We need a swinghandle with locking rods for our sheet-steel control cabinets: a lever that lies against the door, swings out and turns, and moves one rod up and one down. We'd build 50,000 a year, for doors hinged on either side, and want to spend no more than €9 each leaving the factory. Technicians open these doors up to ten times a day, often in gloves, so plan for 50,000 openings. They free the lever with the usual 8 mm triangular key, and it should then come out far enough to grab. Shutting must need no key and under 30 N. The lever should stay where it's left when turned.

It goes in the trade cutout, 110 x 25 mm upright, in painted doors of 1 to 2 mm sheet. Keep the shut handle within a strip 40 mm wide and 180 mm high centred on the cutout, 18 mm in front of the door and 30 mm behind its front face. Rods may run on above and below but must stay in the 40 mm. Our door guides take 14 x 3 mm flat bar and can be placed to suit. The existing extension rods hook on to a neck 5 x 3 mm with a 9 mm head, on the cutout's centre line, 180 mm above and 170 mm below its middle when locked. Total mass under 650 g.

Each rod must move at least 14 mm and push with 150 N for at most 75 N of hand force. People also yank: 120 N at the grip, shut, lifted or at either end of the turn, mustn't break anything, nor 4 N m on the key. It's indoors, with dust and the odd splash that shouldn't get through into the cabinet. No IP rating is needed, but metal parts must be earthed to the door. Service should be able to swap it with a screwdriver, door open.

---

Positions are from the turning axis at the door's front face: up, and out of the door.

**What the hand and the rods ask**

1. **Loads.** Two rods at 150 N on a 10 mm pitch radius need 2 x 150 x 10 = 3 N m. The lifted lever gives an arm of about 63 mm, so that is 48 N before friction. The permitted 75 N gives 4.7 N m, or about 236 N on each rod. A 120 N yank against the end of the turn gives 7.6 N m.

**Turning a quarter turn into two straight strokes**

2. **Pinion and two racks.** The alternative is a disc with a crank pin for each rod. For 14 mm over 90 degrees its pins need a radius of 14 / 1.41 = 9.9 mm, and they wander 2.9 mm sideways. The door guides hold the rods straight, so that costs links or cross slots. A pinion between two racks moves both rods equally and oppositely with neither.

3. **Pinion size.** A 14 mm stroke needs a pitch radius of at least 14 / 1.57 = 8.9 mm. I take module 2 and ten tooth places: radius 10 mm, stroke 15.7 mm. Two places never mesh. They carry stop lugs instead, which run in arcs punched in the gear case. The lugs lie on a diagonal of the shaft's square, so the same pinion serves either hand of door.

4. **Rods.** The guides fix 14 x 3 mm bar. The rack is five punched windows, 3.8 x 5.5 mm at 6.28 mm pitch, which is cheaper than cut teeth. The lower rod steps out 5 mm to pass the lock. Each rod ends in a bent tab that brings its T-head to the centre line. At 236 N the lower tab's 15.5 mm offset gives 236 x 15.5 / 21.6 = 170 MPa, so the rods are S355 steel.

5. **Case and rear cover.** A 1.2 mm steel channel holds the rods on the pinion and is its rear bearing. A die-cast zinc cover clamps the door, keeps the rods apart and closes the lock pocket. Riveted together, they keep the rods and pinion in time.

**A lever that locks by a push**

6. **Catch, not a key-turned cam.** A cam on the key that hooks behind the housing has fewer pieces, but needs the key for shutting too. A sprung catch gives way over a ramp and springs out behind a step. It reaches 2.4 mm past the step's edge, and 30 degrees of key in either direction draw it back 3.7 mm.

7. **Key stops.** Two lugs under the insert's flange meet the lever. They share at least 16 mm² at about 6 mm radius, so 4 N m gives 4000 / 6 / 16 = 42 MPa. The small square behind only draws back the catch.

8. **Lift of 40 degrees.** The rib under the lever sits in a pocket and bars turning while shut. To turn, it must rise into the round well, 12 mm in radius at its mouth. At 35 degrees its corner still reaches 12.2 mm from the axis at the dish's front; at 40 degrees, about 11.1 mm. A torsion spring gives about 130 N mm shut and 65 N mm at full lift.

9. **Shaft.** The lever's pin sits in a fork on the shaft, whose 8 mm square drives the pinion. At 7.6 N m the square sees about 80 MPa. A wave washer of about 60 N takes up end float and adds the friction that holds the turned lever.

**Fitting thin and thick doors**

10. **Clamping.** The dish fills the cutout to a depth of 0.9 mm, less than any door's thickness, so the cover always clamps the sheet. Between the thinnest and thickest doors the rods shift by just over 1 mm along the pinion. The 3.4 mm teeth stay inside the 5.5 mm windows.

11. **Seals and earth.** A foam ring seals dish to door and an O-ring seals the shaft. The lock pocket is open in front and drains past the step. The cover and a 5 mm foam seal shut it off from the cabinet. Four small points on the cover bite through the door's paint.

**Making 50,000 a year within €9**

- **Dish, lever, shaft, insert, rear cover:** zinc die castings. Bosses, pockets and bearings come out of one die, where machining from bar would take several set-ups. They need draft, even walls and cores from behind. Only bores and threads are cut. Dish and lever are powder coated, the insert chrome plated, shaft and cover passivated; the cover must conduct.
- **Catch, cam, pinion:** pressed and sintered steel, hardened, zinc flake coated. Every feature lies along the pressing direction.
- **Gear case:** DC01 sheet from a progressive die, zinc plated, with reliefs beside the bends.
- **Rods:** flat bar, pierced, notched, bent and zinc plated.
- **Foam seals:** cut on steel-rule dies.
- **Springs:** coiled from stainless wire.
- **Bought:** 4 x 22 mm hinge pin, O-ring, wave washer, M4 screws with locking patch, one plain washer.

**Two units, with the door between them**

1. Lay the catch spring and catch in the lever. Add the insert from the front, then cam and screw.
2. Lay the lift spring in the lever, put the shaft's fork round it and press in the pin.
3. Slip on wave washer and O-ring, and pass the shaft through the dish with the catch held back. Stick on the gasket.
4. Separately, lay both rods on the pinion, fully out. Add case and cover, spin over the cover's two hollow rivets and stick on the lock seal. For the other hand, the rods change sides at the pinion's other stop.
5. Put the handle in the door from the front and the rod drive on from behind. Tighten two case screws and the cover screw, then the washer and pinion screw.

**Check against the brief**

- **Strip 40 x 180 mm:** met. The dish is 34 x 149 mm, reaching 78 mm above and 71 mm below the cutout's middle. Behind the door the lower rod reaches furthest, 17.0 mm from the centre line.
- **18 mm in front, 30 mm behind:** met, 16.2 mm at the insert and 25.9 mm at the pinion screw's head.
- **Cutout and doors of 1 to 2 mm:** met, with about 0.26 mm of play after coating.
- **Guides and extension rods:** guides met; the T-head tabs sit about 0.5 mm short of the given heights. Both rods must grow by that much, unless you can allow it.
- **8 mm triangular key:** met, the insert's triangle is 8 mm from flat to corner.
- **Under 650 g:** met, about 585 g.
- **14 mm stroke:** met, 15.7 mm on each rod.
- **150 N per rod for 75 N:** to be tested. With friction I estimate 60 to 70 N; dry running faces eat into that margin.
- **120 N at the grip:** to be tested. At the turn's end the lugs press on the case with about 130 MPa. At full lift the hinge pin carries about 1.2 kN.
- **4 N m on the key:** to be tested, 42 MPa worked out.
- **Lever comes out; shuts without a key, under 30 N:** to be tested. I estimate 10 N to shut when dry. Lifted, the tip stands about 58 mm clear of the dish; try that with gloves.
- **Stays where left; 50,000 openings:** to be tested. The lift spring's fatigue margin is small, an estimated factor of 1.2 at 100,000 strokes.
- **Dust and splashes; earthing:** to be tested.
- **Both hands of door:** met with the same pieces.
- **Swap with a screwdriver:** met, but the four screws are loose and can be dropped.
- **€9:** not costed; pieces, tooling and assembly must be priced before release. Castings, sintered parts, punched racks and a case that doubles as bearing and stop serve it.

One weak spot remains. If the lower rod alone jams, its tab yields at about 355 x 21.6 / 15.5 = 495 N, which some 80 N at the grip can reach. A thicker bar would not pass the guides. This stays open: 120 N would put 756 N on that rod, so it needs a strip that yields above 756 x 15.5 / 21.6 = 543 MPa and still takes the 2.5 mm bend. The upper rod needs it too: jammed alone, its tab would see 756 x 10.5 / 21.6 = 368 MPa.

design.py (build123d, millimetres) builds the pieces and their assembly, and ends with product, the parts list, where each made piece names the folder of its shop programs. Its other words: bodies: what moves as one, the first standing still; joins: how the copies of a body hold; joints: a tree, each at 0 in the pose drawn; after: joints that move first; holds_by: the pair that keeps a setting, or hand, or load; flexible: thin and springy; stops: copies that meet at the end of a range; couples: gears, screws, belts and cables; followers: pushed along until they touch; springs: their two ends; order: each copy with the way it comes from, and how far; show: about six seconds of the product at work; stands: false if it is held, hung or bolted down; mounted: what a wall, door or bench holds; set: formed after fitting; part_of: the larger machine; yearly: how many are made in a year; spec: the ratings, loads, sizes and flows of such a product; turn: leaves its place by turning; aside: pushed off its place meanwhile; tools: tool points with their payload.

FILE: design.py
"""Swinghandle with two flat locking rods.

Every piece is drawn as seen from the front of the door: X right, Y up, Z out of the door.
The origin is where the shaft's axis meets the face of the door.
"""
from math import acos, atan, cos, degrees, pi, radians, sin, sqrt, tan

from build123d import *


DRAFT, PLAY, ROOT_FILLET = 2, 0.2, 0.4
COAT_PLAY = 0.4  # at powder-coated faces, which grow by 0.07 each
CUTOUT_L, CUTOUT_W, CUTOUT_Y = 110, 25, -30  # trade cutout for swinghandles, measured after painting
DOOR_MIN, DOOR_MAX = 1, 2.15  # from a bare 1 mm door to a painted 2 mm one
SPIGOT = DOOR_MIN - 0.1  # shorter than any door is thick, so that the cover clamps the door
SET_BACK = DOOR_MAX - SPIGOT  # of cover, case and rods on the thickest door

# Dish
DISH_W, DISH_H, DISH_TOP, DISH_BOTTOM = 34, 13, 48, -101
DISH_MID = (DISH_TOP + DISH_BOTTOM) / 2
FLAT_TOP, FLAT_BOTTOM, END_H = 13, -73, 3.6
SIDE_DRAFT, EDGE_R, END_R, WELL_R = 3, 3.5, 2.2, 12
WALL, RIB_T, TUB_WEB, TUB_Z, FLOOR_Z, WELL_BACK = 2.5, 2, 13, 10.8, 2.5, -1.6
POCKET_W, LOCK_POCKET_R, OPENING_Y, LAND, LEAD_IN = 16, 10.7, -32, 1.7, 0.4
STEP_Y, STEP_Z, STEP_W, STEP_L, STEP_RAMP = -70, -0.3, 9, 4.2, 70  # the step that the catch takes
BEARING_R, BEARING_Z = 8.7, -6.8
CASE_YS, LOW_SCREW_Y, BOSS_R, PEG_R, PEG_Z = (21, -21), -81, 4.4, 3.6, -4
SCREW_YS = (*CASE_YS, LOW_SCREW_Y)
GASKET_T, GASKET_W, GASKET_Z, LIP = 1.5, 2, 1, 0.8
RIM = GASKET_W + PLAY + 2 * LIP
SEAL_T, SEAL_W, SEAL_REBATE = 5, 3, 2.7  # squeezed 41% on a painted 1 mm door, 21% on a 2 mm one

# Lever
LEVER_W, LEVER_L, BLADE_T, BLADE_R, SHOULDER_R = 22.5, 91, 2, 0.9, 1.5
BLADE_Z = DISH_H + COAT_PLAY  # the blade stands clear of the dish, so that a push takes the catch past its step
FACE_Z = BLADE_Z + BLADE_T
BALL_R, HINGE_Z = 11, BLADE_Z - 5
LOCK_Y, RECESS_D = -60, 16.5
LIFT, TURN, KEY_TURN = 40, 90, 30
PUSH_IN = round(degrees((BLADE_Z - DISH_H) / -FLAT_BOTTOM), 1)  # until the blade meets the dish, beside the lock
HEEL, PIN_D, PIN_L, PIN_EYE = 4.3, 4, 22, 4.1
NECK_LEAN = 5  # of the neck's end, along which the die's halves shut on each other
SLOT_YS, WEB_W, RIB_WALL = (7.5, -5.4), 3, 2.5
RIB_W, RIB_Z, BLOCK_W, TROUGH_W, CORE_W = 14.8, 6.5, 11.6, 5.8, 4.2
LOCK_BOSS_R, TAPER_Z, TAPER, RECESS_Z, GROOVE_Z, GUIDE_Z, GUIDE_R = 9.8, 3.5, 28, FACE_Z - 9, STEP_Z, -3.2, 13.5

# Shaft, its seal and wave washer, and the insert
TRIANGLE, TRIANGLE_D, INSERT_TOP = 8, 9.6, FACE_Z + 0.8  # for a triangle 8 key
INSERT_BORE, INSERT_FLANGE, INSERT_SQUARE = 9, 1.8, 6
KEY_LUG_R, KEY_LUG_ARC, KEY_LUG_Z = 7.4, 50, 2.8  # the stops of the key
SHAFT_BORE, SHAFT_SQUARE, SHOULDER_Z = 12, 8, BEARING_Z
FLANGE_R, FLANGE_Z, SKIRT_Z, FORK_GAP, FORK_T, FORK_R, SHAFT_CORE_R, SHAFT_CORE_Z = 8.7, 3.5, 2.4, 7.8, 3.9, 4.5, 3, -5
SLOT_W = FORK_GAP + 2 * (FORK_T + COAT_PLAY)
HEEL_TILT = LIFT - degrees(atan((HINGE_Z - FLANGE_Z - HEEL) / FLANGE_R))
SHAFT_RING, CORD, GLAND_W, GLAND_H = 11.5, 1.5, 1.2, 2
WAVE_BORE, WAVE_D, WAVE_H = 15.8, 21.7, 0.8

# Catch, cam and catch spring
CATCH_W, CATCH_T, CATCH_Z, NOSE_W, STEM_W, OVERLAP, TIP_T = 15.2, 2.8, STEP_Z - COAT_PLAY, 8.4, 7.2, 2.4, 0.4
FLANK_L, LIP_T, LIP_Z, FINGER_T = 5, 1.8, -5.5, 2
CAM_R, CAM_HUB_R, CAM_CORNER, CAM_T, CAM_Z = 8, 5.6, 0.8, 4, CATCH_Z - CATCH_T - 0.05
NOSE_Y, CAM_BACK = STEP_Y - OVERLAP - LOCK_Y, CAM_Z - CAM_T
CAM_REACH = sqrt((CAM_R - CAM_CORNER) ** 2 - CAM_CORNER**2)
CATCH_TRAVEL = CAM_REACH * sin(radians(KEY_TURN)) + CAM_CORNER * (1 - cos(radians(KEY_TURN)))
COIL_D, COIL_WIRE, COIL_L, COIL_PRELOAD, COIL_Y, COIL_Z = 5, 0.6, 13, 3, -48, 2.1
COIL_END, FINGER_Z, TROUGH_Z = COIL_Y + COIL_L, COIL_Z + 1.8, COIL_Z + 2.3

# Lift spring
SPRING_WIRE, SPRING_R, SPRING_PITCH, SPRING_TURNS, SHAFT_LEG, LEVER_LEG = 1.1, 4.1, 1.15, 5.5, 8, 12
SPRING_PRELOAD = 40  # degrees that it is still wound at full lift
SPRING_END, SPRING_Z = SPRING_PITCH * SPRING_TURNS / 2, FLANGE_Z + SPRING_WIRE / 2 + SPRING_R

# Rods and pinion
ROD_W, ROD_T, ROD_X, ROD_Z = 14, 3.04, 9, -12  # flat rod 14 x 3 in the nearest stock gauge, for the guides on the door
UPPER_L, LOWER_L, ROD_END = 151, 201, 12
CRANK, CRANK_Y, CRANK_ANGLE = 5, -40.3, 45
ROD_BEND_R = 2.5
NECK_W, NECK_L, HEAD_W, HEAD_L = 5, 3.2, 9, 2.5
DART_R, DART_DEPTH = 1.5, 0.8
MODULE, TEETH = 2, 10
PITCH, PITCH_R = pi * MODULE, MODULE * TEETH / 2
TIP_R, ROOT_R, TOOTH_W, BACKLASH, HUB_R = 11.8, 8.75, 3.4, 0.25, 7
LUG_R, LUG_W, LUG_CORNER, LUG_ANGLE = 10.5, 3.4, 0.6, 90 - TURN / 2  # the stops of the quarter turn
TOOTH_Z = ROD_Z - round(SET_BACK / 2, 1)  # the teeth stay inside the windows on any door
WINDOW_W, WINDOW_H, WINDOW_R, WINDOWS = 5.5, 3.8, 0.3, 5
WINDOW_YS = [PITCH_R * radians(LUG_ANGLE) - (k + 1) * PITCH for k in range(WINDOWS)]  # the first takes the tooth next to a lug
STROKE = PITCH_R * radians(TURN)

# Gear case and rear cover
CASE_T, CASE_BEND_R, CASE_X, CASE_Z, CASE_RIM_Z = 1.21, 0.7, 12.25, -19.3, -7
CASE_TOP, CASE_BOTTOM, TAIL_W, RELIEF = 38, -12, 28.8, 1.3
SEAT_D, SEAT_H, CLEAR_D = 10, 2, 4.5  # sunk seats of the screws
RIVET_D, RIVET_HEAD_D, RIVET_HEAD_H = 6.6, 8.4, 0.6  # hollow rivets on the cover's sleeves
CASE_BACK, SEAT_Z, SEAT_HOLE = CASE_Z - CASE_T, CASE_Z + SEAT_H, RIVET_D + 0.1
RELIEF_X, RELIEF_Y = CASE_X - 2 * CASE_BEND_R, CASE_BOTTOM - RELIEF
TAIL_SIDE = [(RELIEF_X, CASE_BOTTOM), (RELIEF_X, RELIEF_Y), (CASE_X, RELIEF_Y), (TAIL_W / 2, RELIEF_Y - 2.7), (TAIL_W / 2, LOCK_Y)]
CUP_R = 13
COVER_T, COVER_W, COVER_L, BULGE_W, BULGE_L, BED_W, SPINE_Z, SLEEVE_R = 2, 28, 118, 31, 20, 24.4, -7.8, 5.3
SPINE_YS, HOLLOW_YS = [(5.5, 27.5), (-5.5, -75.4)], [(11.5, 18.5), (-11.5, -18.5)]

# M4 threads
M4, M4_CORE, RUN_OUT, DISH_TAP, SHAFT_TAP, INSERT_TAP = 4, 3.3, 1.2, 11.2, 10.2, 9
PINION_END = CASE_BACK - SET_BACK
SHAFT_END, INSERT_END = PINION_END + 0.5, CAM_BACK + 0.2
CASE_SCREW_L, COVER_SCREW_L, PINION_SCREW_L, CAM_SCREW_L, WASHER_T = 25, 12, 10, 8, 1

BASED = (Align.CENTER, Align.CENTER, Align.MIN)


def pull(start, end, draft=DRAFT, mode=Mode.ADD):
    """Extrudes the last sketch from Z = start to Z = end, narrowing by the draft."""
    parting = Plane((0, 0, 0), z_dir=(0, 0, end - start))
    prisms = extrude(amount=end - start, mode=Mode.PRIVATE).solids()
    add([Pos(0, 0, start) * p.draft(p.faces() - p.faces().filter_by(Plane.XY), parting, draft) for p in prisms], mode=mode)


def round_roots(*levels, radius=ROOT_FILLET):
    """Rounds the inside corners that lie at these heights."""
    for z in levels:
        level = edges().filter_by(Plane.XY).filter_by_position(Axis.Z, z - 0.01, z + 0.01)
        fillet(level.filter_by(lambda edge: edge.is_interior), radius)


def band(width, y0, y1, radius=0.8):
    """A rounded rectangle on the centre line."""
    with BuildSketch() as shape:
        with Locations((0, (y0 + y1) / 2)):
            RectangleRounded(width, abs(y1 - y0), radius)
    return shape.sketch


def sectors(inner, outer, arc):
    """Two pieces of a ring, to the right and to the left."""
    spread = 2 * outer * tan(radians(arc / 2))
    with BuildSketch() as shape:
        with PolarLocations(0, 2):
            Polygon((0, 0), (2 * outer, -spread), (2 * outer, spread), align=None)
        Circle(outer, mode=Mode.INTERSECT)
        Circle(inner, mode=Mode.SUBTRACT)
    return shape.sketch


def turned(*profile):
    """A solid round Z from its (radius, z) outline."""
    with BuildPart() as solid:
        with BuildSketch(Plane.XZ):
            Polygon(*profile, align=None)
        revolve(axis=Axis.Z)
    return solid.part


def tapped_hole(depth):
    """A blind M4 hole along +Z, with its run-out and drill point."""
    drilled = depth + RUN_OUT
    return turned((0, 0), (M4 / 2, 0), (M4 / 2, depth), (M4_CORE / 2, depth), (M4_CORE / 2, drilled), (0, drilled + 0.3 * M4_CORE))


def cored_lead():
    """The cast hole that the tap drill follows."""
    return turned((0, 0), (1.58, 0), (1.25, 10), (0, 10))


def cored_bore(bore, top, bottom):
    """A cast bore with stock for the reamer."""
    return turned((0, top), (0, bottom), (bore / 2 - 0.45, bottom), (bore / 2 - 0.25, top))


def lock_opening(grow=0):
    """The hole in the dish's floor through which the lock swings, or an outline round it."""
    with BuildSketch() as shape:
        add(band(POCKET_W - 0.3 + 2 * grow, OPENING_Y + grow, STEP_Y - OVERLAP - 0.8 - grow, 0.8 + grow))
        with Locations((0, LOCK_Y)):
            Circle(LOCK_POCKET_R - 0.1 + grow)
    return shape.sketch


def dish_form(roof=0, rim=0):
    """The outside of the dish, or with the thickness of roof and rim the room in it."""
    lean, under = tan(radians(SIDE_DRAFT)), 8
    top, bottom = (DISH_TOP - lean * END_H, END_H), (DISH_BOTTOM + lean * END_H, END_H)
    with BuildPart() as form:
        with BuildSketch(Plane.YZ):
            with BuildLine():
                Polyline(bottom, (DISH_BOTTOM - lean * under, -under), (DISH_TOP + lean * under, -under), top)
                TangentArc((FLAT_TOP, DISH_H), top, tangent=(1, 0))
                Line((FLAT_TOP, DISH_H), (FLAT_BOTTOM, DISH_H))
                TangentArc((FLAT_BOTTOM, DISH_H), bottom, tangent=(-1, 0))
            make_face()
            offset(amount=-roof)
        extrude(amount=DISH_W, both=True)
        for way in (1, -1):
            split(bisect_by=Plane((way * (DISH_W / 2 - rim), 0, 0), z_dir=(-way, 0, -lean)))
            if rim:
                split(bisect_by=Plane((0, DISH_MID + way * (DISH_TOP - DISH_MID - rim), 0), z_dir=(0, -way, -lean)))
        fillet(form.edges().filter_by(Axis.Y).group_by(Axis.Z)[-1], EDGE_R - roof)
        ends = form.faces().sort_by(Axis.Y)
        fillet([edge for end in (ends[0], ends[-1]) for edge in end.edges().sort_by(Axis.Z)[1:]], max(END_R - roof, 0.5))
        split(bisect_by=Plane.XY)
    return form.part


def gasket_edges(grow=0):
    """Width, length and corner radius of the gasket's outside and inside."""
    insets = (LIP + PLAY / 2 - grow, END_R + grow), (LIP + PLAY / 2 + GASKET_W + grow, 0.8 - grow)
    return [(DISH_W - 2 * inset, DISH_TOP - DISH_BOTTOM - 2 * inset, radius) for inset, radius in insets]


def gasket_band(grow=0):
    outside, inside = gasket_edges(grow)
    with BuildSketch() as shape:
        RectangleRounded(*outside)
        RectangleRounded(*inside, mode=Mode.SUBTRACT)
    return shape.sketch


def cast_dish():
    fit_w, fit_l = CUTOUT_W - COAT_PLAY, CUTOUT_L - COAT_PLAY
    spread = TUB_Z * tan(radians(SIDE_DRAFT))
    pocket_end, gland = STEP_Y - OVERLAP - 1.4, (SHAFT_BORE - PLAY) / 2 + GLAND_W
    with BuildPart() as dish:
        add(dish_form())
        add(dish_form(WALL, RIM), mode=Mode.SUBTRACT)
        with BuildSketch() as tub:  # tub round the lever, with webs to the rim
            with Locations((0, 0), (0, LOCK_Y)):
                Circle(fit_w / 2 + spread + 0.1)
                Rectangle(DISH_W - 2 * RIM + 3, TUB_WEB)
            Rectangle(POCKET_W + 2 * (LAND + spread), LAND + spread - pocket_end, align=(Align.CENTER, Align.MAX))
            with Locations((0, CUTOUT_Y)):  # cross ribs astride the ends of the cutout, and the outer screw bosses
                with GridLocations(0, fit_l - 1, 1, 2):
                    Rectangle(DISH_W - 2 * RIM + 2.4, 2 * RIB_T)
                Rectangle(2 * RIB_T - 0.4, CUTOUT_L)
            with Locations((0, SCREW_YS[0])):
                Circle(BOSS_R + PLAY)
            with Locations((0, LOW_SCREW_Y + 2)):
                Rectangle(2 * BOSS_R, 3 * BOSS_R)
            fillet(tub.vertices().filter_by(lambda corner: corner.Y != SCREW_YS[0]), 0.8)
        pull(TUB_Z, 0, SIDE_DRAFT)
        fillet(dish.edges(Select.NEW), ROOT_FILLET)
        with BuildSketch():  # its back, and two lugs that fill the ends of the 110 x 25 cutout
            Circle(fit_w / 2)
            add([band(POCKET_W - 0.3 + 2 * LAND, 0, LOCK_Y), lock_opening(LAND)])
            with Locations((0, CUTOUT_Y)):
                with GridLocations(0, fit_l - LAND, 1, 2):
                    RectangleRounded(fit_w, LAND, 0.5)
        pull(0, -SPIGOT)
        with BuildSketch():  # pegs round the screws, which locate the cover
            with Locations([(0, y) for y in SCREW_YS]):
                Circle(PEG_R)
        pull(0, PEG_Z, 1)
        with BuildSketch():  # floor of the well and bearing boss
            Circle(WELL_R - 0.5)
        pull(-SPIGOT, WELL_BACK)
        with BuildSketch():
            Circle(BEARING_R)
        pull(WELL_BACK, BEARING_Z)
        round_roots(WELL_BACK)
        with BuildSketch():  # groove for the gasket; its inner lip bears on the door opposite the cover
            with Locations((0, DISH_MID)):
                add(gasket_band(PLAY / 2))
        pull(0, GASKET_Z, mode=Mode.SUBTRACT)
        with BuildSketch():  # well for the lever's head
            Circle(WELL_R)
        pull(DISH_H, 0, SIDE_DRAFT, Mode.SUBTRACT)
        with BuildSketch():  # pocket for its rib
            add(band(POCKET_W, 0, OPENING_Y - 3, 2))
        pull(DISH_H, FLOOR_Z, mode=Mode.SUBTRACT)
        round_roots(FLOOR_Z)
        with BuildSketch():  # middle screw boss, with a fin that bars the hinge pin when the lever is turned
            with Locations((0, SCREW_YS[1])):
                Circle(BOSS_R)
            add(band(BOSS_R, -WELL_R, SCREW_YS[1]))
        pull(FLOOR_Z, TUB_Z)
        with BuildSketch():  # pocket for the lock
            add(band(POCKET_W, OPENING_Y + 0.5, pocket_end, 1.2))
            with Locations((0, LOCK_Y)):
                Circle(LOCK_POCKET_R)
        pull(DISH_H, 0, mode=Mode.SUBTRACT)
        with BuildSketch():  # lead-in at the mouth of both pockets
            add(band(POCKET_W + 2 * LEAD_IN, 0, pocket_end - LEAD_IN, 1.2 + LEAD_IN))
            with Locations((0, LOCK_Y)):
                Circle(LOCK_POCKET_R + LEAD_IN)
        pull(DISH_H, TUB_Z, 20, Mode.SUBTRACT)
        with BuildSketch():  # opening for the lock
            add(lock_opening())
        pull(-SPIGOT, 0, mode=Mode.SUBTRACT)
        with BuildSketch(Plane.YZ):  # step with a steep ramp, which the catch passes dry, and a lead-in under it; water drains past its sides
            Polygon((STEP_Y, 0), (STEP_Y - STEP_L, STEP_L * tan(radians(STEP_RAMP))), (STEP_Y - STEP_L, STEP_Z), (STEP_Y + 2 * STEP_Z, STEP_Z), align=None)
        extrude(amount=STEP_W / 2, both=True)
        with Locations([(0, y, PEG_Z) for y in SCREW_YS]):
            add(cored_lead(), mode=Mode.SUBTRACT)
        add(turned((0, 0), (0, -GLAND_H), (gland - 0.04, -GLAND_H), (gland + 0.02, -0.5), (gland + 0.3, 0)), mode=Mode.SUBTRACT)  # O-ring's gland
        add(cored_bore(SHAFT_BORE, -GLAND_H, BEARING_Z), mode=Mode.SUBTRACT)
    return dish.part


def make_dish():
    with BuildPart() as dish:
        add(cast_dish())
        Cylinder(SHAFT_BORE / 2, -2 * BEARING_Z, mode=Mode.SUBTRACT)
        with Locations([(0, y, PEG_Z) for y in SCREW_YS]):
            add(tapped_hole(DISH_TAP), mode=Mode.SUBTRACT)
    return dish.part


def heel_plane():
    """The sloping flat behind the lever's head, which meets the shaft's flange at full lift."""
    return Plane(Pos(0, 0, HINGE_Z) * Rot(HEEL_TILT, 0, 0) * Pos(0, 0, -HEEL))


def neck_plane():
    """The leaning end of the neck, from the blade's shoulders down to the ball's equator."""
    return Plane(Pos(0, 0, BLADE_Z) * Rot(NECK_LEAN - 90, 0, 0))


def cast_lever():
    heel_z, ceiling = HINGE_Z - HEEL, HINGE_Z + FORK_R + COAT_PLAY
    with BuildPart() as ball:
        with Locations((0, 0, HINGE_Z)):
            Sphere(BALL_R, rotation=(0, 0, -90))
        split(bisect_by=Plane.XY.offset(FACE_Z), keep=Keep.BOTTOM)
        split(bisect_by=Plane.XY.offset(heel_z))
        split(bisect_by=heel_plane())
    with BuildPart() as neck:  # between ball and blade
        with BuildSketch():
            Circle((LEVER_W - PLAY) / 2)
        pull(BLADE_Z, HINGE_Z, 1)
        split(bisect_by=neck_plane(), keep=Keep.BOTTOM)
    with BuildPart() as lever:
        with BuildSketch():  # blade
            add(band(LEVER_W, 0, -LEVER_L / 2, SHOULDER_R))
            with Locations((0, -(LEVER_L + LEVER_W) / 2)):
                SlotOverall(LEVER_L - LEVER_W, LEVER_W, rotation=90)
        pull(BLADE_Z, FACE_Z)
        fillet(lever.edges().group_by(Axis.Z)[-1], BLADE_R)
        with BuildSketch():  # rib that the pocket keeps from turning
            add(band(RIB_W, -RIB_T, COIL_END))
        pull(BLADE_Z, RIB_Z)
        with BuildSketch():  # spring block
            add(band(BLOCK_W, COIL_END + RIB_T, LOCK_Y))
        pull(BLADE_Z, GUIDE_Z, 1.5)
        with Locations((0, LOCK_Y)):  # lock boss, tapered to find its pocket
            waist = LOCK_BOSS_R - (BLADE_Z - TAPER_Z) * tan(radians(1.5))
            add(turned((0, BLADE_Z), (0, GUIDE_Z), (waist - (TAPER_Z - GUIDE_Z) * tan(radians(TAPER)), GUIDE_Z), (waist, TAPER_Z), (LOCK_BOSS_R, BLADE_Z)))
        with BuildSketch():  # toe that backs the catch's nose close to the step, so that the ramp doesn't cock it
            with Locations((0, LOCK_Y)):
                Circle(waist - PLAY)
                Rectangle(NOSE_W, waist, align=(Align.CENTER, Align.MAX), mode=Mode.INTERSECT)
        pull(TAPER_Z, GUIDE_Z, 1.5)
        round_roots(BLADE_Z)
        add(ball)
        add(neck)
        with BuildPart(mode=Mode.SUBTRACT):  # room for the shaft's fork, hollow of the rib
            with BuildSketch():
                add(band(SLOT_W, *SLOT_YS, 1.5))
                add(band(RIB_W - 2 * RIB_WALL - 1.6, 0, SCREW_YS[1]))
                add(band(RIB_W - 2 * RIB_WALL, -LEVER_LEG - 2, COIL_END + RIB_T + PLAY))
            pull(heel_z, ceiling, 1)
            split(bisect_by=Plane(Pos(0, 0, HINGE_Z) * Rot(90 + LIFT, 0, 0)).offset(-FORK_R - 0.6))
        round_roots(ceiling)
        with BuildSketch():  # web for the lift spring's leg
            add(band(RIB_W - RIB_T, -LEVER_LEG, WEB_W - LEVER_LEG))
        pull(BLADE_Z, SPRING_Z + SPRING_R + SPRING_WIRE / 2)
        with BuildSketch():  # seat of the catch, and the groove that guides its stem
            add(band(STEM_W + 2 * COAT_PLAY, COIL_END, LOCK_Y))
            with Locations((0, LOCK_Y)):
                Rectangle(LEVER_W, 2 * GUIDE_R)
        pull(GUIDE_Z, GROOVE_Z, 1, Mode.SUBTRACT)
        with BuildSketch():  # trough that takes the catch spring at its free length
            add(band(TROUGH_W, COIL_END + PLAY, COIL_Y - COIL_PRELOAD - FINGER_T - COAT_PLAY))
        pull(GUIDE_Z, TROUGH_Z, 1.5, Mode.SUBTRACT)
        round_roots(TROUGH_Z)
        with BuildSketch():  # core that thins the block over it
            add(band(CORE_W, COIL_END, COIL_Y - 1.5))
        pull(COIL_Z, ceiling - PLAY, mode=Mode.SUBTRACT)
        round_roots(ceiling - PLAY)
        with BuildSketch():  # recess for the key
            with Locations((0, LOCK_Y)):
                Circle(RECESS_D / 2)
        pull(FACE_Z, RECESS_Z, 1.5, Mode.SUBTRACT)
        round_roots(RECESS_Z)
        with BuildSketch():  # arcs for the insert's lugs, whose ends stop the key
            with Locations((0, LOCK_Y)):
                add(sectors(INSERT_BORE / 3, KEY_LUG_R + PLAY, KEY_LUG_ARC + 2 * KEY_TURN))
        pull(RECESS_Z, KEY_LUG_Z - PLAY, mode=Mode.SUBTRACT)
        with Locations((0, LOCK_Y)):
            add(cored_bore(INSERT_BORE, RECESS_Z, GROOVE_Z), mode=Mode.SUBTRACT)
    return lever.part


def make_lever():
    with BuildPart() as lever:
        add(cast_lever())
        with Locations((0, LOCK_Y, GROOVE_Z)):
            Cylinder(INSERT_BORE / 2, RECESS_Z - GROOVE_Z, align=BASED, mode=Mode.SUBTRACT)
        with Locations(Plane.YZ.shift_origin((0, 0, HINGE_Z))):
            Cylinder(PIN_D / 2, 2 * LEVER_W, mode=Mode.SUBTRACT)
    return lever.part

def cast_shaft():  # under the lever's head
    fork_top, foot = HINGE_Z + FORK_R, FORK_R + (HINGE_Z - FLANGE_Z) * tan(radians(1))
    with BuildPart() as shaft:
        with BuildSketch():  # fork
            with GridLocations(FORK_GAP + FORK_T, 0, 2, 1):
                Rectangle(FORK_T, 2 * FORK_R + 1)
            Circle(FLANGE_R - 0.5, mode=Mode.INTERSECT)
        pull(FLANGE_Z, fork_top + 1, 1)
        with BuildSketch(Plane.YZ):
            with Locations((0, HINGE_Z)):
                Circle(FORK_R)
            Polygon((-foot, FLANGE_Z), (foot, FLANGE_Z), (FORK_R, HINGE_Z), (-FORK_R, HINGE_Z), align=None)
        extrude(amount=SLOT_W, both=True, mode=Mode.INTERSECT)
        for radius, start, end in (
            (FLANGE_R, SKIRT_Z, FLANGE_Z),  # flange
            (WAVE_D / 2, WAVE_H, SKIRT_Z),  # skirt, on which the wave washer presses
            (WAVE_BORE / 2 - PLAY, WAVE_H, COAT_PLAY),  # collar over the O-ring, clear of the well's floor
            ((SHAFT_BORE - PLAY) / 2, COAT_PLAY, SHOULDER_Z),  # journal
        ):
            with BuildSketch():
                Circle(radius)
            pull(start, end, 0.5)
        round_roots(COAT_PLAY, SKIRT_Z, FLANGE_Z)
        with BuildSketch():  # square for the pinion
            RectangleRounded(SHAFT_SQUARE, SHAFT_SQUARE, 1.2)
        pull(SHOULDER_Z, SHAFT_END, 0.5)
        with BuildSketch():  # core that thins the journal
            Circle(SHAFT_CORE_R)
        pull(FLANGE_Z, SHAFT_CORE_Z, mode=Mode.SUBTRACT)
        round_roots(SHAFT_CORE_Z, radius=SHAFT_CORE_R - 0.5)
        with Locations((0, 0, SHAFT_END)):
            add(cored_lead(), mode=Mode.SUBTRACT)
    return shaft.part


def make_shaft():
    with BuildPart() as shaft:
        add(cast_shaft())
        with Locations(Plane.YZ.shift_origin((0, 0, HINGE_Z))):
            Cylinder(PIN_EYE / 2, 2 * SLOT_W, mode=Mode.SUBTRACT)
        with Locations((0, 0, SHAFT_END)):
            add(tapped_hole(SHAFT_TAP), mode=Mode.SUBTRACT)
    return shaft.part


def cast_insert():
    with BuildPart() as insert:
        with BuildSketch():  # triangle 8
            RegularPolygon(TRIANGLE - TRIANGLE_D / 2, 3, major_radius=False, rotation=60)
        pull(RECESS_Z + INSERT_FLANGE, INSERT_TOP, 1)
        with BuildSketch():
            Circle(TRIANGLE_D / 2)
        pull(RECESS_Z + INSERT_FLANGE, INSERT_TOP, 1, Mode.INTERSECT)
        fillet(insert.edges().group_by(Axis.Z)[-1], 0.25)
        with BuildSketch():
            Circle(RECESS_D / 2 - 0.6)
        pull(RECESS_Z, RECESS_Z + INSERT_FLANGE)
        with BuildSketch():  # journal and square
            Circle((INSERT_BORE - PLAY) / 2)
        pull(RECESS_Z, CAM_Z, 0.5)
        with BuildSketch():
            RectangleRounded(INSERT_SQUARE, INSERT_SQUARE, 0.8)
        pull(CAM_Z, INSERT_END, 0.5)
        round_roots(RECESS_Z + INSERT_FLANGE)
        with BuildSketch():  # two lugs take the key's torque at its stops, so that square and cam don't
            add(sectors(INSERT_BORE / 3, KEY_LUG_R, KEY_LUG_ARC))
        pull(RECESS_Z, KEY_LUG_Z)
        with Locations((0, 0, INSERT_END)):
            add(cored_lead(), mode=Mode.SUBTRACT)
    return insert.part


def make_insert():
    with BuildPart() as insert:
        add(cast_insert())
        with Locations((0, 0, INSERT_END)):
            add(tapped_hole(INSERT_TAP), mode=Mode.SUBTRACT)
    return insert.part


def catch_outlines():
    """Plate, window, lip and finger of the catch, about the insert's axis."""
    nose, side, stem, yoke = NOSE_W / 2, CATCH_W / 2, STEM_W / 2, CAM_HUB_R + PLAY
    tail, slot = COIL_END - CATCH_TRAVEL - 0.6 - LOCK_Y, INSERT_BORE + PLAY
    half = [(nose, NOSE_Y), (nose, NOSE_Y + OVERLAP), (side, -FLANK_L / 2), (side, FLANK_L / 2), (stem, yoke + LIP_T), (stem, tail)]
    with BuildSketch() as plate:
        Polygon(*half, *[(-x, y) for x, y in reversed(half)], align=None)
        fillet(plate.vertices(), 0.5)
    with BuildSketch() as window:
        Circle(yoke)
        split(bisect_by=Plane.XZ, keep=Keep.BOTTOM)
        SlotCenterPoint((0, -CATCH_TRAVEL / 2), (0, 0), slot)
    with BuildSketch() as lip:
        Rectangle(2 * CATCH_W, yoke + LIP_T, align=(Align.CENTER, Align.MIN))
        add(plate.sketch, mode=Mode.INTERSECT)
        add(window.sketch, mode=Mode.SUBTRACT)
    return plate.sketch, window.sketch, lip.sketch, band(COIL_D, COIL_Y - LOCK_Y, COIL_Y - LOCK_Y - FINGER_T, 0.4)


def make_catch():  # slides between the lock boss and the cam
    plate, window, lip, finger = catch_outlines()
    back, ramp = CATCH_Z - CATCH_T, CATCH_T - TIP_T
    with BuildPart() as catch:
        for outline, end, mode in ((plate, back, Mode.ADD), (window, back, Mode.SUBTRACT), (lip, LIP_Z, Mode.ADD), (finger, FINGER_Z, Mode.ADD)):
            with BuildSketch(Plane.XY.offset(CATCH_Z)):
                add(outline)
            extrude(amount=end - CATCH_Z, mode=mode)
        with BuildSketch(Plane.YZ):  # ramp of 45 degrees, with a land for the punch
            Polygon((NOSE_Y, back), (NOSE_Y + ramp + 0.15, back), (NOSE_Y + 0.15, back + ramp), (NOSE_Y, back + ramp), align=None)
        extrude(amount=CATCH_W, both=True, mode=Mode.SUBTRACT)
    return catch.part


def socket(square, corner):
    """The hole for a shaft's square."""
    with BuildSketch() as shape:
        RectangleRounded(square + 0.1, square + 0.1, corner)
    return shape.sketch


def cam_outline():
    """A half disc that backs the catch; its corners lift the lip level with the axis, so the catch spring turns the key back."""
    with BuildSketch() as outline:
        Circle(CAM_R)
        split(bisect_by=Plane.XZ)
        fillet(outline.vertices().group_by(Axis.Y)[-1], CAM_CORNER)
        Circle(CAM_HUB_R)
    return outline.sketch


def make_cam():  # behind the catch
    with BuildPart() as cam:
        with BuildSketch():
            add(cam_outline())
            add(socket(INSERT_SQUARE, 0.8), mode=Mode.SUBTRACT)
        extrude(amount=CAM_T)
    return cam.part


def pinion_hub():
    """The rear hub with its two stop lugs, which lie along a diagonal of the square, so that it serves either hand."""
    with BuildSketch() as hub:
        Rectangle(2 * LUG_R, LUG_W, rotation=LUG_ANGLE)
        chamfer(hub.vertices(), LUG_CORNER)
        Circle(HUB_R)
    return hub.sketch


def pinion_outline():
    """Involute teeth for rectangular windows, undercut for the windows' inner edges. The lugs stand in place of the two teeth that never mesh."""
    def flank(r):
        pressure, past_edge = acos(min(PITCH_R / r, 1)), sqrt(max(r * r - ROD_X**2, ROD_X * (PITCH_R - ROD_X)))
        angle = (WINDOW_H - BACKLASH) / 2 / PITCH_R - max(tan(pressure) - pressure, atan(past_edge / ROD_X) - past_edge / PITCH_R)
        return r * cos(angle), r * sin(angle)

    upper = [flank(r) for r in (ROOT_R - 0.3, PITCH_R - 0.5, PITCH_R + 0.4, TIP_R - 0.7, TIP_R)]
    lower = [(x, -y) for x, y in upper]
    with BuildSketch() as tooth:
        with BuildLine():
            for side in (upper, lower):
                ThreePointArc(side[:3])
                ThreePointArc(side[2:])
            ThreePointArc(lower[-1], (TIP_R, 0), upper[-1])
            Line(lower[0], upper[0])
        make_face()
    with BuildSketch() as wheel:
        Circle(ROOT_R)
        add(pinion_hub())
        with Locations([Rot(0, 0, LUG_ANGLE + k * 360 / TEETH) for k in range(TEETH) if k % (TEETH // 2)]):
            add(tooth.sketch)
    return wheel.sketch


def make_pinion():
    with BuildPart() as pinion:
        with BuildSketch(Plane.XY.offset(TOOTH_Z)):
            add(pinion_outline())
        extrude(amount=TOOTH_W / 2, both=True)
        with BuildSketch(Plane.XY.offset(TOOTH_Z)):  # front hub, which bears on the dish's boss
            Circle(HUB_R)
        extrude(amount=SHOULDER_Z - TOOTH_Z)
        with BuildSketch(Plane.XY.offset(TOOTH_Z)):  # rear hub, which runs in the case
            add(pinion_hub())
        extrude(amount=PINION_END - TOOTH_Z)
        with BuildSketch():
            add(socket(SHAFT_SQUARE, 1.1))
        extrude(amount=PINION_END, mode=Mode.SUBTRACT)
    return pinion.part


def rod_path(length, crank):
    """The corners of a rod's middle line, from the rack's end to the T-head."""
    x, y = ROD_X + ROD_T / 2, ROD_T / 2 - length
    offset_points = [(x, CRANK_Y), (x + crank, CRANK_Y - crank / tan(radians(CRANK_ANGLE)))] if crank else []
    return [(x, ROD_END), *offset_points, (x + crank, y), (-NECK_L / 2 - HEAD_L, y)]


def dart(length, crank, radius):
    """A roll that lies across the heel of the tab, at 45 degrees."""
    inset = (ROD_BEND_R + ROD_T) * (1 - cos(pi / 4)) + (DART_DEPTH - DART_R) * cos(pi / 4)
    return Plane((ROD_X + ROD_T + crank - inset, inset - length, ROD_Z), z_dir=(1, 1, 0)) * Solid.make_cylinder(radius, ROD_W, Plane.XY.offset(-ROD_W / 2))


def dart_rib(length, crank):
    """The metal that the dart raises inside the bend."""
    with BuildPart() as rib:
        with Locations((ROD_X + crank + ROD_T / 2, ROD_T / 2 - length, ROD_Z)):
            Box(ROD_W, ROD_W, ROD_W, align=(Align.MAX, Align.MIN, Align.CENTER))
        fillet(rib.edges().filter_by(Axis.Z), ROD_BEND_R + ROD_T / 2)
        add(dart(length, crank, DART_R + ROD_T), mode=Mode.INTERSECT)
    return rib.part


def rod(length, crank):
    with BuildPart() as bar:
        with BuildLine(Plane.XY.offset(ROD_Z)) as path:
            FilletPolyline(rod_path(length, crank), radius=ROD_BEND_R + ROD_T / 2)
        with BuildSketch(Plane.XZ.offset(-ROD_END)):
            with Locations((ROD_X + ROD_T / 2, ROD_Z)):
                Rectangle(ROD_T, ROD_W)
        sweep(path=path.line)
        with BuildSketch(Plane.YZ.offset(ROD_X)):  # rack
            with Locations([(y, ROD_Z) for y in WINDOW_YS]):
                RectangleRounded(WINDOW_H, WINDOW_W, WINDOW_R)
        extrude(amount=ROD_T, mode=Mode.SUBTRACT)
        with BuildSketch(Plane.XZ.offset(length)):  # T-head, with its neck on the handle's centre line
            with Locations((-HEAD_L, ROD_Z)):
                Rectangle(NECK_L + 2 * HEAD_L, ROD_W)
            with Locations((0, ROD_Z)):
                Rectangle(2 * NECK_L, NECK_W, mode=Mode.SUBTRACT)
            with Locations((-NECK_L / 2 - HEAD_L, ROD_Z)):
                Rectangle(2 * HEAD_L, HEAD_W, mode=Mode.SUBTRACT)
        extrude(amount=-ROD_T, mode=Mode.SUBTRACT)
        add(dart_rib(length, crank))  # the stiffening dart, pressed into the bend from outside
        add(dart(length, crank, DART_R), mode=Mode.SUBTRACT)
    return bar.part


def make_upper_rod():
    return rod(UPPER_L, 0)


def make_lower_rod():
    return rod(LOWER_L, CRANK)


def case_bore():
    """The bearing of the pinion's hub, with two arcs whose ends stop its lugs."""
    apex, reach = -LUG_W / 2 / cos(radians(LUG_ANGLE)), 2 * LUG_R
    with BuildSketch() as arc:
        Polygon((0, apex), *[(x, apex + reach * tan(radians(LUG_ANGLE))) for x in (reach, -reach)], align=None)
        Circle(LUG_R + PLAY, mode=Mode.INTERSECT)
        fillet(arc.vertices(), LUG_CORNER)
    with BuildSketch() as bore:
        Circle(HUB_R + PLAY / 2)
        with PolarLocations(0, 2):
            add(arc.sketch)
    return bore.sketch


def make_gear_case():
    with BuildPart() as case:
        with BuildSketch(Plane.XZ.offset(-CASE_TOP)):  # channel
            RectangleRounded(2 * (CASE_X + CASE_T), -2 * CASE_BACK, CASE_BEND_R + CASE_T)
            RectangleRounded(2 * CASE_X, -2 * CASE_Z, CASE_BEND_R, mode=Mode.SUBTRACT)
        extrude(amount=CASE_TOP - CASE_BOTTOM)
        split(bisect_by=Plane.XY.offset(CASE_RIM_Z), keep=Keep.BOTTOM)
        with BuildSketch(Plane.XY.offset(CASE_BACK)):  # tail, which backs the rods and the cover's cup
            Polygon(*[(-x, y) for x, y in TAIL_SIDE], *reversed(TAIL_SIDE), align=None)
            with Locations((0, LOCK_Y)):
                Circle(TAIL_W / 2)
        extrude(amount=CASE_T)
        for z, mode in ((CASE_Z, Mode.ADD), (CASE_BACK, Mode.SUBTRACT)):
            with Locations([(0, y, z) for y in CASE_YS]):
                Cone(SEAT_D / 2 + SEAT_H, SEAT_D / 2, SEAT_H, align=BASED, mode=mode)
        with BuildSketch():
            add(case_bore())
            with Locations([(0, y) for y in CASE_YS]):
                Circle(SEAT_HOLE / 2)
        extrude(amount=CASE_BACK, mode=Mode.SUBTRACT)
    return case.part


def rear_cover(rivet):
    """The base of the rod drive, with this rivet on each sleeve."""
    plate_z, bed_z, fence_w = -SPIGOT - COVER_T, ROD_Z + ROD_W / 2 + PLAY, 2 * (ROD_X - PLAY)
    top, bottom = CUTOUT_Y + COVER_L / 2, CUTOUT_Y - COVER_L / 2
    with BuildPart() as cover:
        with BuildSketch():  # flange that clamps the door all round the cutout
            add([band(COVER_W, top, bottom, 3), band(BULGE_W, LOCK_Y + BULGE_L / 2, LOCK_Y - BULGE_L / 2)])
        pull(-SPIGOT, plate_z)
        with BuildSketch():  # bed for the rods' front edges and for the lock seal
            add([band(BED_W, top - 0.6, bottom + 0.6, 2), lock_opening(SEAL_W + 1.4)])
        pull(plate_z, bed_z)
        with BuildSketch():  # spines between the rods, and the seat of the lowest screw
            add([band(fence_w, *ends, 1) for ends in SPINE_YS])
            add(band(2 * SLEEVE_R, LOCK_Y, LOW_SCREW_Y - SLEEVE_R, SLEEVE_R - 1))
        pull(bed_z, SPINE_Z, 1)
        with BuildSketch():  # cup over the lock
            with Locations((0, LOCK_Y)):
                Circle(CUP_R)
        pull(bed_z, CASE_Z, 1)
        fillet(cover.edges().group_by(Axis.Z)[0], COVER_T)
        with BuildSketch():  # room for the lock
            with Locations((0, LOCK_Y)):
                Circle(LOCK_POCKET_R - 0.1 - PLAY)
        pull(-SPIGOT, CASE_Z + COVER_T, 1.5, Mode.SUBTRACT)
        with BuildSketch():  # hollows of the spines
            add([band(fence_w - 2 * COVER_T, *ends) for ends in HOLLOW_YS])
            with Locations([(0, y) for y in CASE_YS]):
                Circle(SLEEVE_R, mode=Mode.SUBTRACT)
            add(lock_opening(-PLAY))
        pull(-SPIGOT, SPINE_Z + COVER_T, mode=Mode.SUBTRACT)
        with BuildSketch():  # rebate for the lock seal
            add(lock_opening(SEAL_W + 0.1))
        pull(-SPIGOT, -SPIGOT - SEAL_REBATE, mode=Mode.SUBTRACT)
        with BuildSketch():  # sleeves that carry the case
            with Locations([(0, y) for y in CASE_YS]):
                Circle(SLEEVE_R)
        pull(SPINE_Z, SEAT_Z, 1.5)
        with BuildSketch():  # sockets for the dish's pegs
            with Locations([(0, y) for y in SCREW_YS]):
                Circle(PEG_R + PLAY)
        pull(-SPIGOT, PEG_Z - PLAY, mode=Mode.SUBTRACT)
        with BuildSketch():  # holes for the screws
            with Locations([(0, y) for y in SCREW_YS]):
                Circle(CLEAR_D / 2 + 0.25)
        pull(PEG_Z - PLAY, SEAT_Z, 1, Mode.SUBTRACT)
        for radius, depth in ((WELL_R - 0.3, WELL_BACK - 0.4), (BEARING_R + COAT_PLAY, SPINE_Z)):  # room for the well and the bearing boss
            with BuildSketch():
                Circle(radius)
            pull(-SPIGOT, depth, 1.5, Mode.SUBTRACT)
        round_roots(CASE_Z + COVER_T, SPINE_Z, SPINE_Z + COVER_T, bed_z, -SPIGOT - SEAL_REBATE, PEG_Z - PLAY)
        with Locations([(0, y, SEAT_Z) for y in CASE_YS]):
            add(rivet)
        with Locations([(x, y, -SPIGOT) for x in (COVER_W / 2 - 0.7, 0.7 - COVER_W / 2) for y in CASE_YS]):  # earthing points, which bite through the door's paint
            Cone(0.6, 0.2, 0.3, align=BASED)
    return cover.part


def make_rear_cover():
    bore, shank, head, end = CLEAR_D / 2, RIVET_D / 2, RIVET_HEAD_D / 2, -CASE_T - RIVET_HEAD_H
    return rear_cover(turned((bore, 0), (bore, end), (head, end), (head, -CASE_T), (shank, -CASE_T), (shank, 0)))


def make_gasket():  # behind the dish
    with BuildPart() as gasket:
        extrude(gasket_band(), amount=GASKET_T)
    return gasket.part


def make_lock_seal():  # closes the lock's opening between dish and cover
    with BuildPart() as seal:
        with BuildSketch():
            add(lock_opening(SEAL_W))
            add(lock_opening(), mode=Mode.SUBTRACT)
        extrude(amount=SEAL_T)
    return seal.part


def make_lift_spring():  # loose round the hinge pin, between the shaft's flange and the lever
    with BuildPart() as spring:
        with BuildLine() as path:
            coil = Helix(SPRING_PITCH, 2 * SPRING_END, SPRING_R, center=(0, 0, -SPRING_END))
            leg = Line(coil @ 0 - (0, SHAFT_LEG), coil @ 0)
            Line(coil @ 1, coil @ 1 - (0, LEVER_LEG))
        with BuildSketch(Plane(leg @ 0, z_dir=leg % 0)):
            Circle(SPRING_WIRE / 2)
        sweep(path=path.line, is_frenet=True)
    return spring.part


def make_catch_spring():  # in the trough of the lever
    with BuildPart() as spring:
        Cylinder(COIL_D / 2, COIL_L, align=BASED)
        Cylinder(COIL_D / 2 - COIL_WIRE, COIL_L, align=BASED, mode=Mode.SUBTRACT)
    return spring.part


def make_screw(length):
    """ISO 7045 M4"""
    with BuildPart() as screw:
        add(turned((0, -length), (1.55, -length), (M4 / 2, 0.45 - length), (M4 / 2, 0), (4, 0), (4, 3.1), (0, 3.1)))
        fillet(screw.edges().group_by(Axis.Z)[-1], 1.6)
        with BuildSketch(Plane.XY.offset(3.1)):
            Rectangle(4.4, 1)
            Rectangle(1, 4.4)
        extrude(amount=-2, mode=Mode.SUBTRACT)
    return screw.part


def make_washer():
    """ISO 7093 M4, wide enough to span the pinion's square"""
    return turned((2.15, 0), (6, 0), (6, WASHER_T), (2.15, WASHER_T))


def make_wave_washer():
    """A stock bearing preload washer; about 60 N keep the turned lever from sinking. Drawn flat at its working height"""
    return turned((WAVE_BORE / 2, 0), (WAVE_D / 2, 0), (WAVE_D / 2, WAVE_H), (WAVE_BORE / 2, WAVE_H))


def make_hinge_pin():
    """Its knurled end bites into one cheek of the lever; the well's wall and the fin in the pocket bar its way out."""
    with BuildPart() as pin:
        Cylinder(PIN_D / 2, PIN_L, align=BASED)
        chamfer(pin.edges().filter_by(GeomType.CIRCLE), 0.4)
    return pin.part


def make_o_ring():
    with BuildPart() as ring:
        Torus((SHAFT_RING + CORD) / 2, CORD / 2)
    return ring.part


DOOR = Plane((0, 0, LOWER_L), x_dir=(0, -1, 0), z_dir=(-1, 0, 0)).location
LOCK = DOOR * Pos(0, LOCK_Y)
BEHIND = Rot(180, 0, 0)

if __name__ == "__main__":
    case_screw = make_screw(CASE_SCREW_L)
    assembly = Compound(children=[
        DOOR * make_dish(),  # Dish-1
        DOOR * Pos(0, DISH_MID, GASKET_Z - GASKET_T) * make_gasket(),  # Gasket-1
        DOOR * make_lever(),  # Lever-1
        DOOR * make_shaft(),  # Shaft-1
        DOOR * Pos(0, 0, -GLAND_H / 2) * make_o_ring(),  # Shaft O-ring-1
        DOOR * make_wave_washer(),  # Wave washer-1
        DOOR * Pos(-PIN_L / 2, 0, HINGE_Z) * Rot(0, 90, 0) * make_hinge_pin(),  # Hinge pin-1
        DOOR * Pos(0, 0, SPRING_Z) * Rot(0, 90, 0) * make_lift_spring(),  # Lift spring-1
        LOCK * make_insert(),  # Insert-1
        LOCK * make_catch(),  # Catch-1
        DOOR * Pos(0, COIL_Y, COIL_Z) * Rot(-90, 0, 0) * make_catch_spring(),  # Catch spring-1
        LOCK * Pos(0, 0, CAM_BACK) * make_cam(),  # Cam-1
        LOCK * Pos(0, 0, CAM_BACK) * BEHIND * make_screw(CAM_SCREW_L),  # Cam screw-1
        DOOR * make_rear_cover(),  # Rear cover-1
        DOOR * Pos(0, 0, -SPIGOT - SEAL_REBATE) * make_lock_seal(),  # Lock seal-1
        DOOR * make_pinion(),  # Pinion-1
        DOOR * Pos(0, 0, PINION_END) * BEHIND * make_washer(),  # Washer-1
        DOOR * Pos(0, 0, PINION_END - WASHER_T) * BEHIND * make_screw(PINION_SCREW_L),  # Pinion screw-1
        DOOR * make_lower_rod(),  # Lower rod-1
        DOOR * Rot(0, 0, 180) * make_upper_rod(),  # Upper rod-1
        DOOR * make_gear_case(),  # Gear case-1
        DOOR * Pos(0, LOW_SCREW_Y, SPINE_Z) * BEHIND * make_screw(COVER_SCREW_L),  # Cover screw-1
        *[DOOR * Pos(0, y, SEAT_Z - CASE_T - RIVET_HEAD_H) * BEHIND * case_screw for y in CASE_YS],  # Case screw
    ])


def at(x, y, z):
    """A point of the door's frame, in the product's."""
    return list((DOOR * Pos(x, y, z)).position)


FRONT, REAR, UP, DOWN, LEFT, RIGHT = [-1, 0, 0], [1, 0, 0], [0, 0, 1], [0, 0, -1], [0, 1, 0], [0, -1, 0]

product = {
    "name": "Swinghandle with locking rods",
    "yearly": 50000,
    "part_of": "cabinet door",
    "stands": False,
    "mounted": ["Dish-1"],
    "pieces": {  # "zinc" is alloy 5, "foam" closed-cell EPDM, S355 cold-forming strip S355MC
        "Dish": {"folder": "dish", "material": "zinc", "finish": "#2b2b2d paint"},
        "Lever": {"folder": "lever", "material": "zinc", "finish": "#2b2b2d paint"},
        "Shaft": {"folder": "shaft", "material": "zinc", "finish": "zinc"},
        "Insert": {"folder": "insert", "material": "zinc", "finish": "chrome"},
        "Catch": {"folder": "catch", "material": "sintered steel", "finish": "zinc steel"},
        "Cam": {"folder": "cam", "material": "sintered steel", "finish": "zinc steel"},
        "Pinion": {"folder": "pinion", "material": "sintered steel", "finish": "zinc steel"},
        "Upper rod": {"folder": "upper_rod", "material": "structural steel S355", "finish": "zinc steel"},
        "Lower rod": {"folder": "lower_rod", "material": "structural steel S355", "finish": "zinc steel"},
        "Gear case": {"folder": "gear_case", "material": "steel DC01", "finish": "zinc steel"},
        "Rear cover": {"folder": "rear_cover", "material": "zinc", "finish": "black passivated zinc", "set": True},
        "Gasket": {"folder": "gasket", "material": "foam", "finish": "black rubber"},
        "Lock seal": {"folder": "lock_seal", "material": "foam", "finish": "black rubber"},
        "Lift spring": {"folder": "lift_spring", "material": "stainless spring steel 301", "finish": "stainless steel", "flexible": True},
        "Catch spring": {"folder": "catch_spring", "material": "stainless spring steel 301", "finish": "stainless steel"},
        "Hinge pin": {"bought": f"knurled pin {PIN_D}x{PIN_L}, hardened, straight knurl 2.5 long at one end", "material": "stainless steel 420", "finish": "stainless steel"},
        "Shaft O-ring": {"bought": f"ORING {SHAFT_RING}x{CORD}", "material": "rubber NBR"},
        "Wave washer": {"bought": f"wave washer {WAVE_BORE}x{WAVE_D}, free height 1.6, 60 N at {WAVE_H}", "material": "stainless spring steel 301", "finish": "stainless steel", "flexible": True},
        "Case screw": {"bought": f"ISO7045 M4x{CASE_SCREW_L} with locking patch"},
        "Cover screw": {"bought": f"ISO7045 M4x{COVER_SCREW_L} with locking patch"},
        "Pinion screw": {"bought": f"ISO7045 M4x{PINION_SCREW_L} with locking patch"},
        "Cam screw": {"bought": f"ISO7045 M4x{CAM_SCREW_L} with locking patch"},
        "Washer": {"bought": "ISO7093 M4 washer", "material": "mild steel S235", "finish": "zinc steel"},
    },
    "bodies": {
        "frame": ["Dish-1", "Gasket-1", "Shaft O-ring-1", "Wave washer-1", "Rear cover-1", "Lock seal-1", "Gear case-1", "Case screw-1", "Case screw-2", "Cover screw-1"],
        "shaft": ["Shaft-1", "Pinion-1", "Washer-1", "Pinion screw-1", "Lift spring-1"],
        "lever": ["Lever-1", "Hinge pin-1", "Catch spring-1"],
        "insert": ["Insert-1", "Cam-1", "Cam screw-1"],
        "catch": ["Catch-1"],
        "upper rod": ["Upper rod-1"],
        "lower rod": ["Lower rod-1"],
    },
    # The two foam seals are self-adhesive; they are drawn at their free thickness
    "joins": [["Hinge pin-1", "Lever-1", "press"], ["Gasket-1", "Dish-1", "glue"], ["Lock seal-1", "Rear cover-1", "glue"], ["Rear cover-1", "Gear case-1", "stake"]],
    "joints": [  # the key is needed only to free the lever; a push latches it, over the catch's ramp
        {"name": "turn", "type": "hinge", "on": "frame", "moves": "shaft", "at": at(0, 0, 0), "axis": FRONT, "range": [0, TURN], "after": {"lift": LIFT}, "holds_by": ["Wave washer-1", "Shaft-1"]},
        {"name": "lift", "type": "hinge", "on": "shaft", "moves": "lever", "at": at(0, 0, HINGE_Z), "axis": LEFT, "range": [-PUSH_IN, LIFT], "after": {"key": KEY_TURN}, "holds_by": ["Catch-1", "Dish-1"]},
        {"name": "key", "type": "hinge", "on": "lever", "moves": "insert", "at": at(0, LOCK_Y, RECESS_Z), "axis": REAR, "range": [-KEY_TURN, KEY_TURN]},
        {"name": "catch", "type": "slide", "on": "lever", "moves": "catch", "at": at(0, LOCK_Y, CATCH_Z), "axis": UP, "range": [0, CATCH_TRAVEL]},
        {"name": "upper rod", "type": "slide", "on": "frame", "moves": "upper rod", "at": at(-PITCH_R, 0, ROD_Z), "axis": DOWN, "range": [0, STROKE]},
        {"name": "lower rod", "type": "slide", "on": "frame", "moves": "lower rod", "at": at(PITCH_R, 0, ROD_Z), "axis": UP, "range": [0, STROKE]},
    ],
    "stops": [
        {"joint": "turn", "at": 0, "between": ["Pinion-1", "Gear case-1"]},
        {"joint": "turn", "at": TURN, "between": ["Pinion-1", "Gear case-1"]},
        {"joint": "lift", "at": -PUSH_IN, "between": ["Lever-1", "Dish-1"]},
        {"joint": "lift", "at": LIFT, "between": ["Lever-1", "Shaft-1"]},
        {"joint": "key", "at": KEY_TURN, "between": ["Insert-1", "Lever-1"]},
        {"joint": "key", "at": -KEY_TURN, "between": ["Insert-1", "Lever-1"]},
    ],
    "couples": [
        {"follows": "upper rod", "drive": "turn", "ratio": STROKE / TURN, "between": ["Upper rod-1", "Pinion-1"]},
        {"follows": "lower rod", "drive": "turn", "ratio": STROKE / TURN, "between": ["Lower rod-1", "Pinion-1"]},
    ],
    "followers": [{"joint": "catch", "between": ["Catch-1", "Cam-1"], "toward": -1}],
    "springs": [
        {"copy": "Catch spring-1", "from": ["catch", at(0, COIL_Y, COIL_Z)], "to": ["lever", at(0, COIL_END, COIL_Z)]},
        {"copy": "Lift spring-1", "from": ["shaft", at(-SPRING_END, -SHAFT_LEG, SPRING_Z - SPRING_R)], "to": ["lever", at(SPRING_END, -LEVER_LEG, SPRING_Z + SPRING_R)]},
    ],
    "order": [  # running faces are greased, and the door goes between the handle and the rod drive
        {"put": ["Lever-1"]},
        {"put": ["Catch spring-1"], "from": REAR, "travel": 12},
        {"put": ["Catch-1"], "path": [[0, 0, -COIL_PRELOAD], [12, 0, 0]]},
        {"put": ["Insert-1"], "from": FRONT, "travel": 25},
        {"put": ["Cam-1"], "from": REAR, "travel": 8},
        {"put": ["Cam screw-1"], "from": REAR, "travel": 15},
        {"put": ["Lift spring-1"], "from": REAR, "travel": 15},
        {"put": ["Shaft-1"], "from": REAR, "travel": 20},
        {"put": ["Hinge pin-1"], "from": RIGHT, "travel": 25},
        {"put": ["Wave washer-1"], "from": REAR, "travel": 25},
        {"put": ["Shaft O-ring-1"], "from": REAR, "travel": 25},
        {"put": ["Dish-1"], "from": REAR, "travel": 40, "aside": {"Catch-1": [0, 0, CATCH_TRAVEL]}},
        {"put": ["Gasket-1"], "from": REAR, "travel": 25},
        {"group": "rod drive", "steps": [  # timed and riveted shut at the factory; for the other hand the rods change sides, at the pinion's other stop
            {"put": ["Pinion-1"]},
            {"put": ["Upper rod-1"], "from": LEFT, "travel": 25},
            {"put": ["Lower rod-1"], "from": RIGHT, "travel": 25},
            {"put": ["Gear case-1"], "from": REAR, "travel": 20},
            {"put": ["Rear cover-1"], "from": FRONT, "travel": 25},
            {"put": ["Lock seal-1"], "from": FRONT, "travel": 10},
        ]},
        {"put": ["@rod drive"], "from": REAR, "travel": 25},
        {"put": ["Case screw-1", "Case screw-2", "Cover screw-1"], "from": REAR, "travel": 30},
        {"put": ["Washer-1"], "from": REAR, "travel": 5},
        {"put": ["Pinion screw-1"], "from": REAR, "travel": 15},
    ],
    "show": [
        {"move": {"key": KEY_TURN}, "seconds": 0.6},
        {"move": {"lift": LIFT}, "seconds": 0.7},
        {"move": {"key": 0}, "seconds": 0.3},
        {"move": {"turn": TURN}, "seconds": 1.6},
        {"move": {"turn": 0}, "seconds": 1.6},
        {"move": {"key": KEY_TURN}, "seconds": 0.3},
        {"move": {"lift": 0}, "seconds": 0.7},
        {"move": {"key": 0}, "seconds": 0.3},
    ],
    "spec": {
        "size": [None, DISH_W, UPPER_L + LOWER_L],
        "grams": 585,
        "work": [{"drive": "turn", "by": "hand", "out": name, "travel": STROKE, "newtons": 150} for name in ("upper rod", "lower rod")],
        "loads": [{"joint": "turn", "newton_metres": 4}, {"joint": "key", "newton_metres": 4}],
        # Handle and rod drive each come off whole, with the door open; their screws are not captive, as usual on such handles.
        "swap": {"pull": FRONT, "grip": "Dish-1", "tools": True, "undo": ["Case screw-1", "Case screw-2", "Cover screw-1", "Pinion screw-1"]},
    },
}
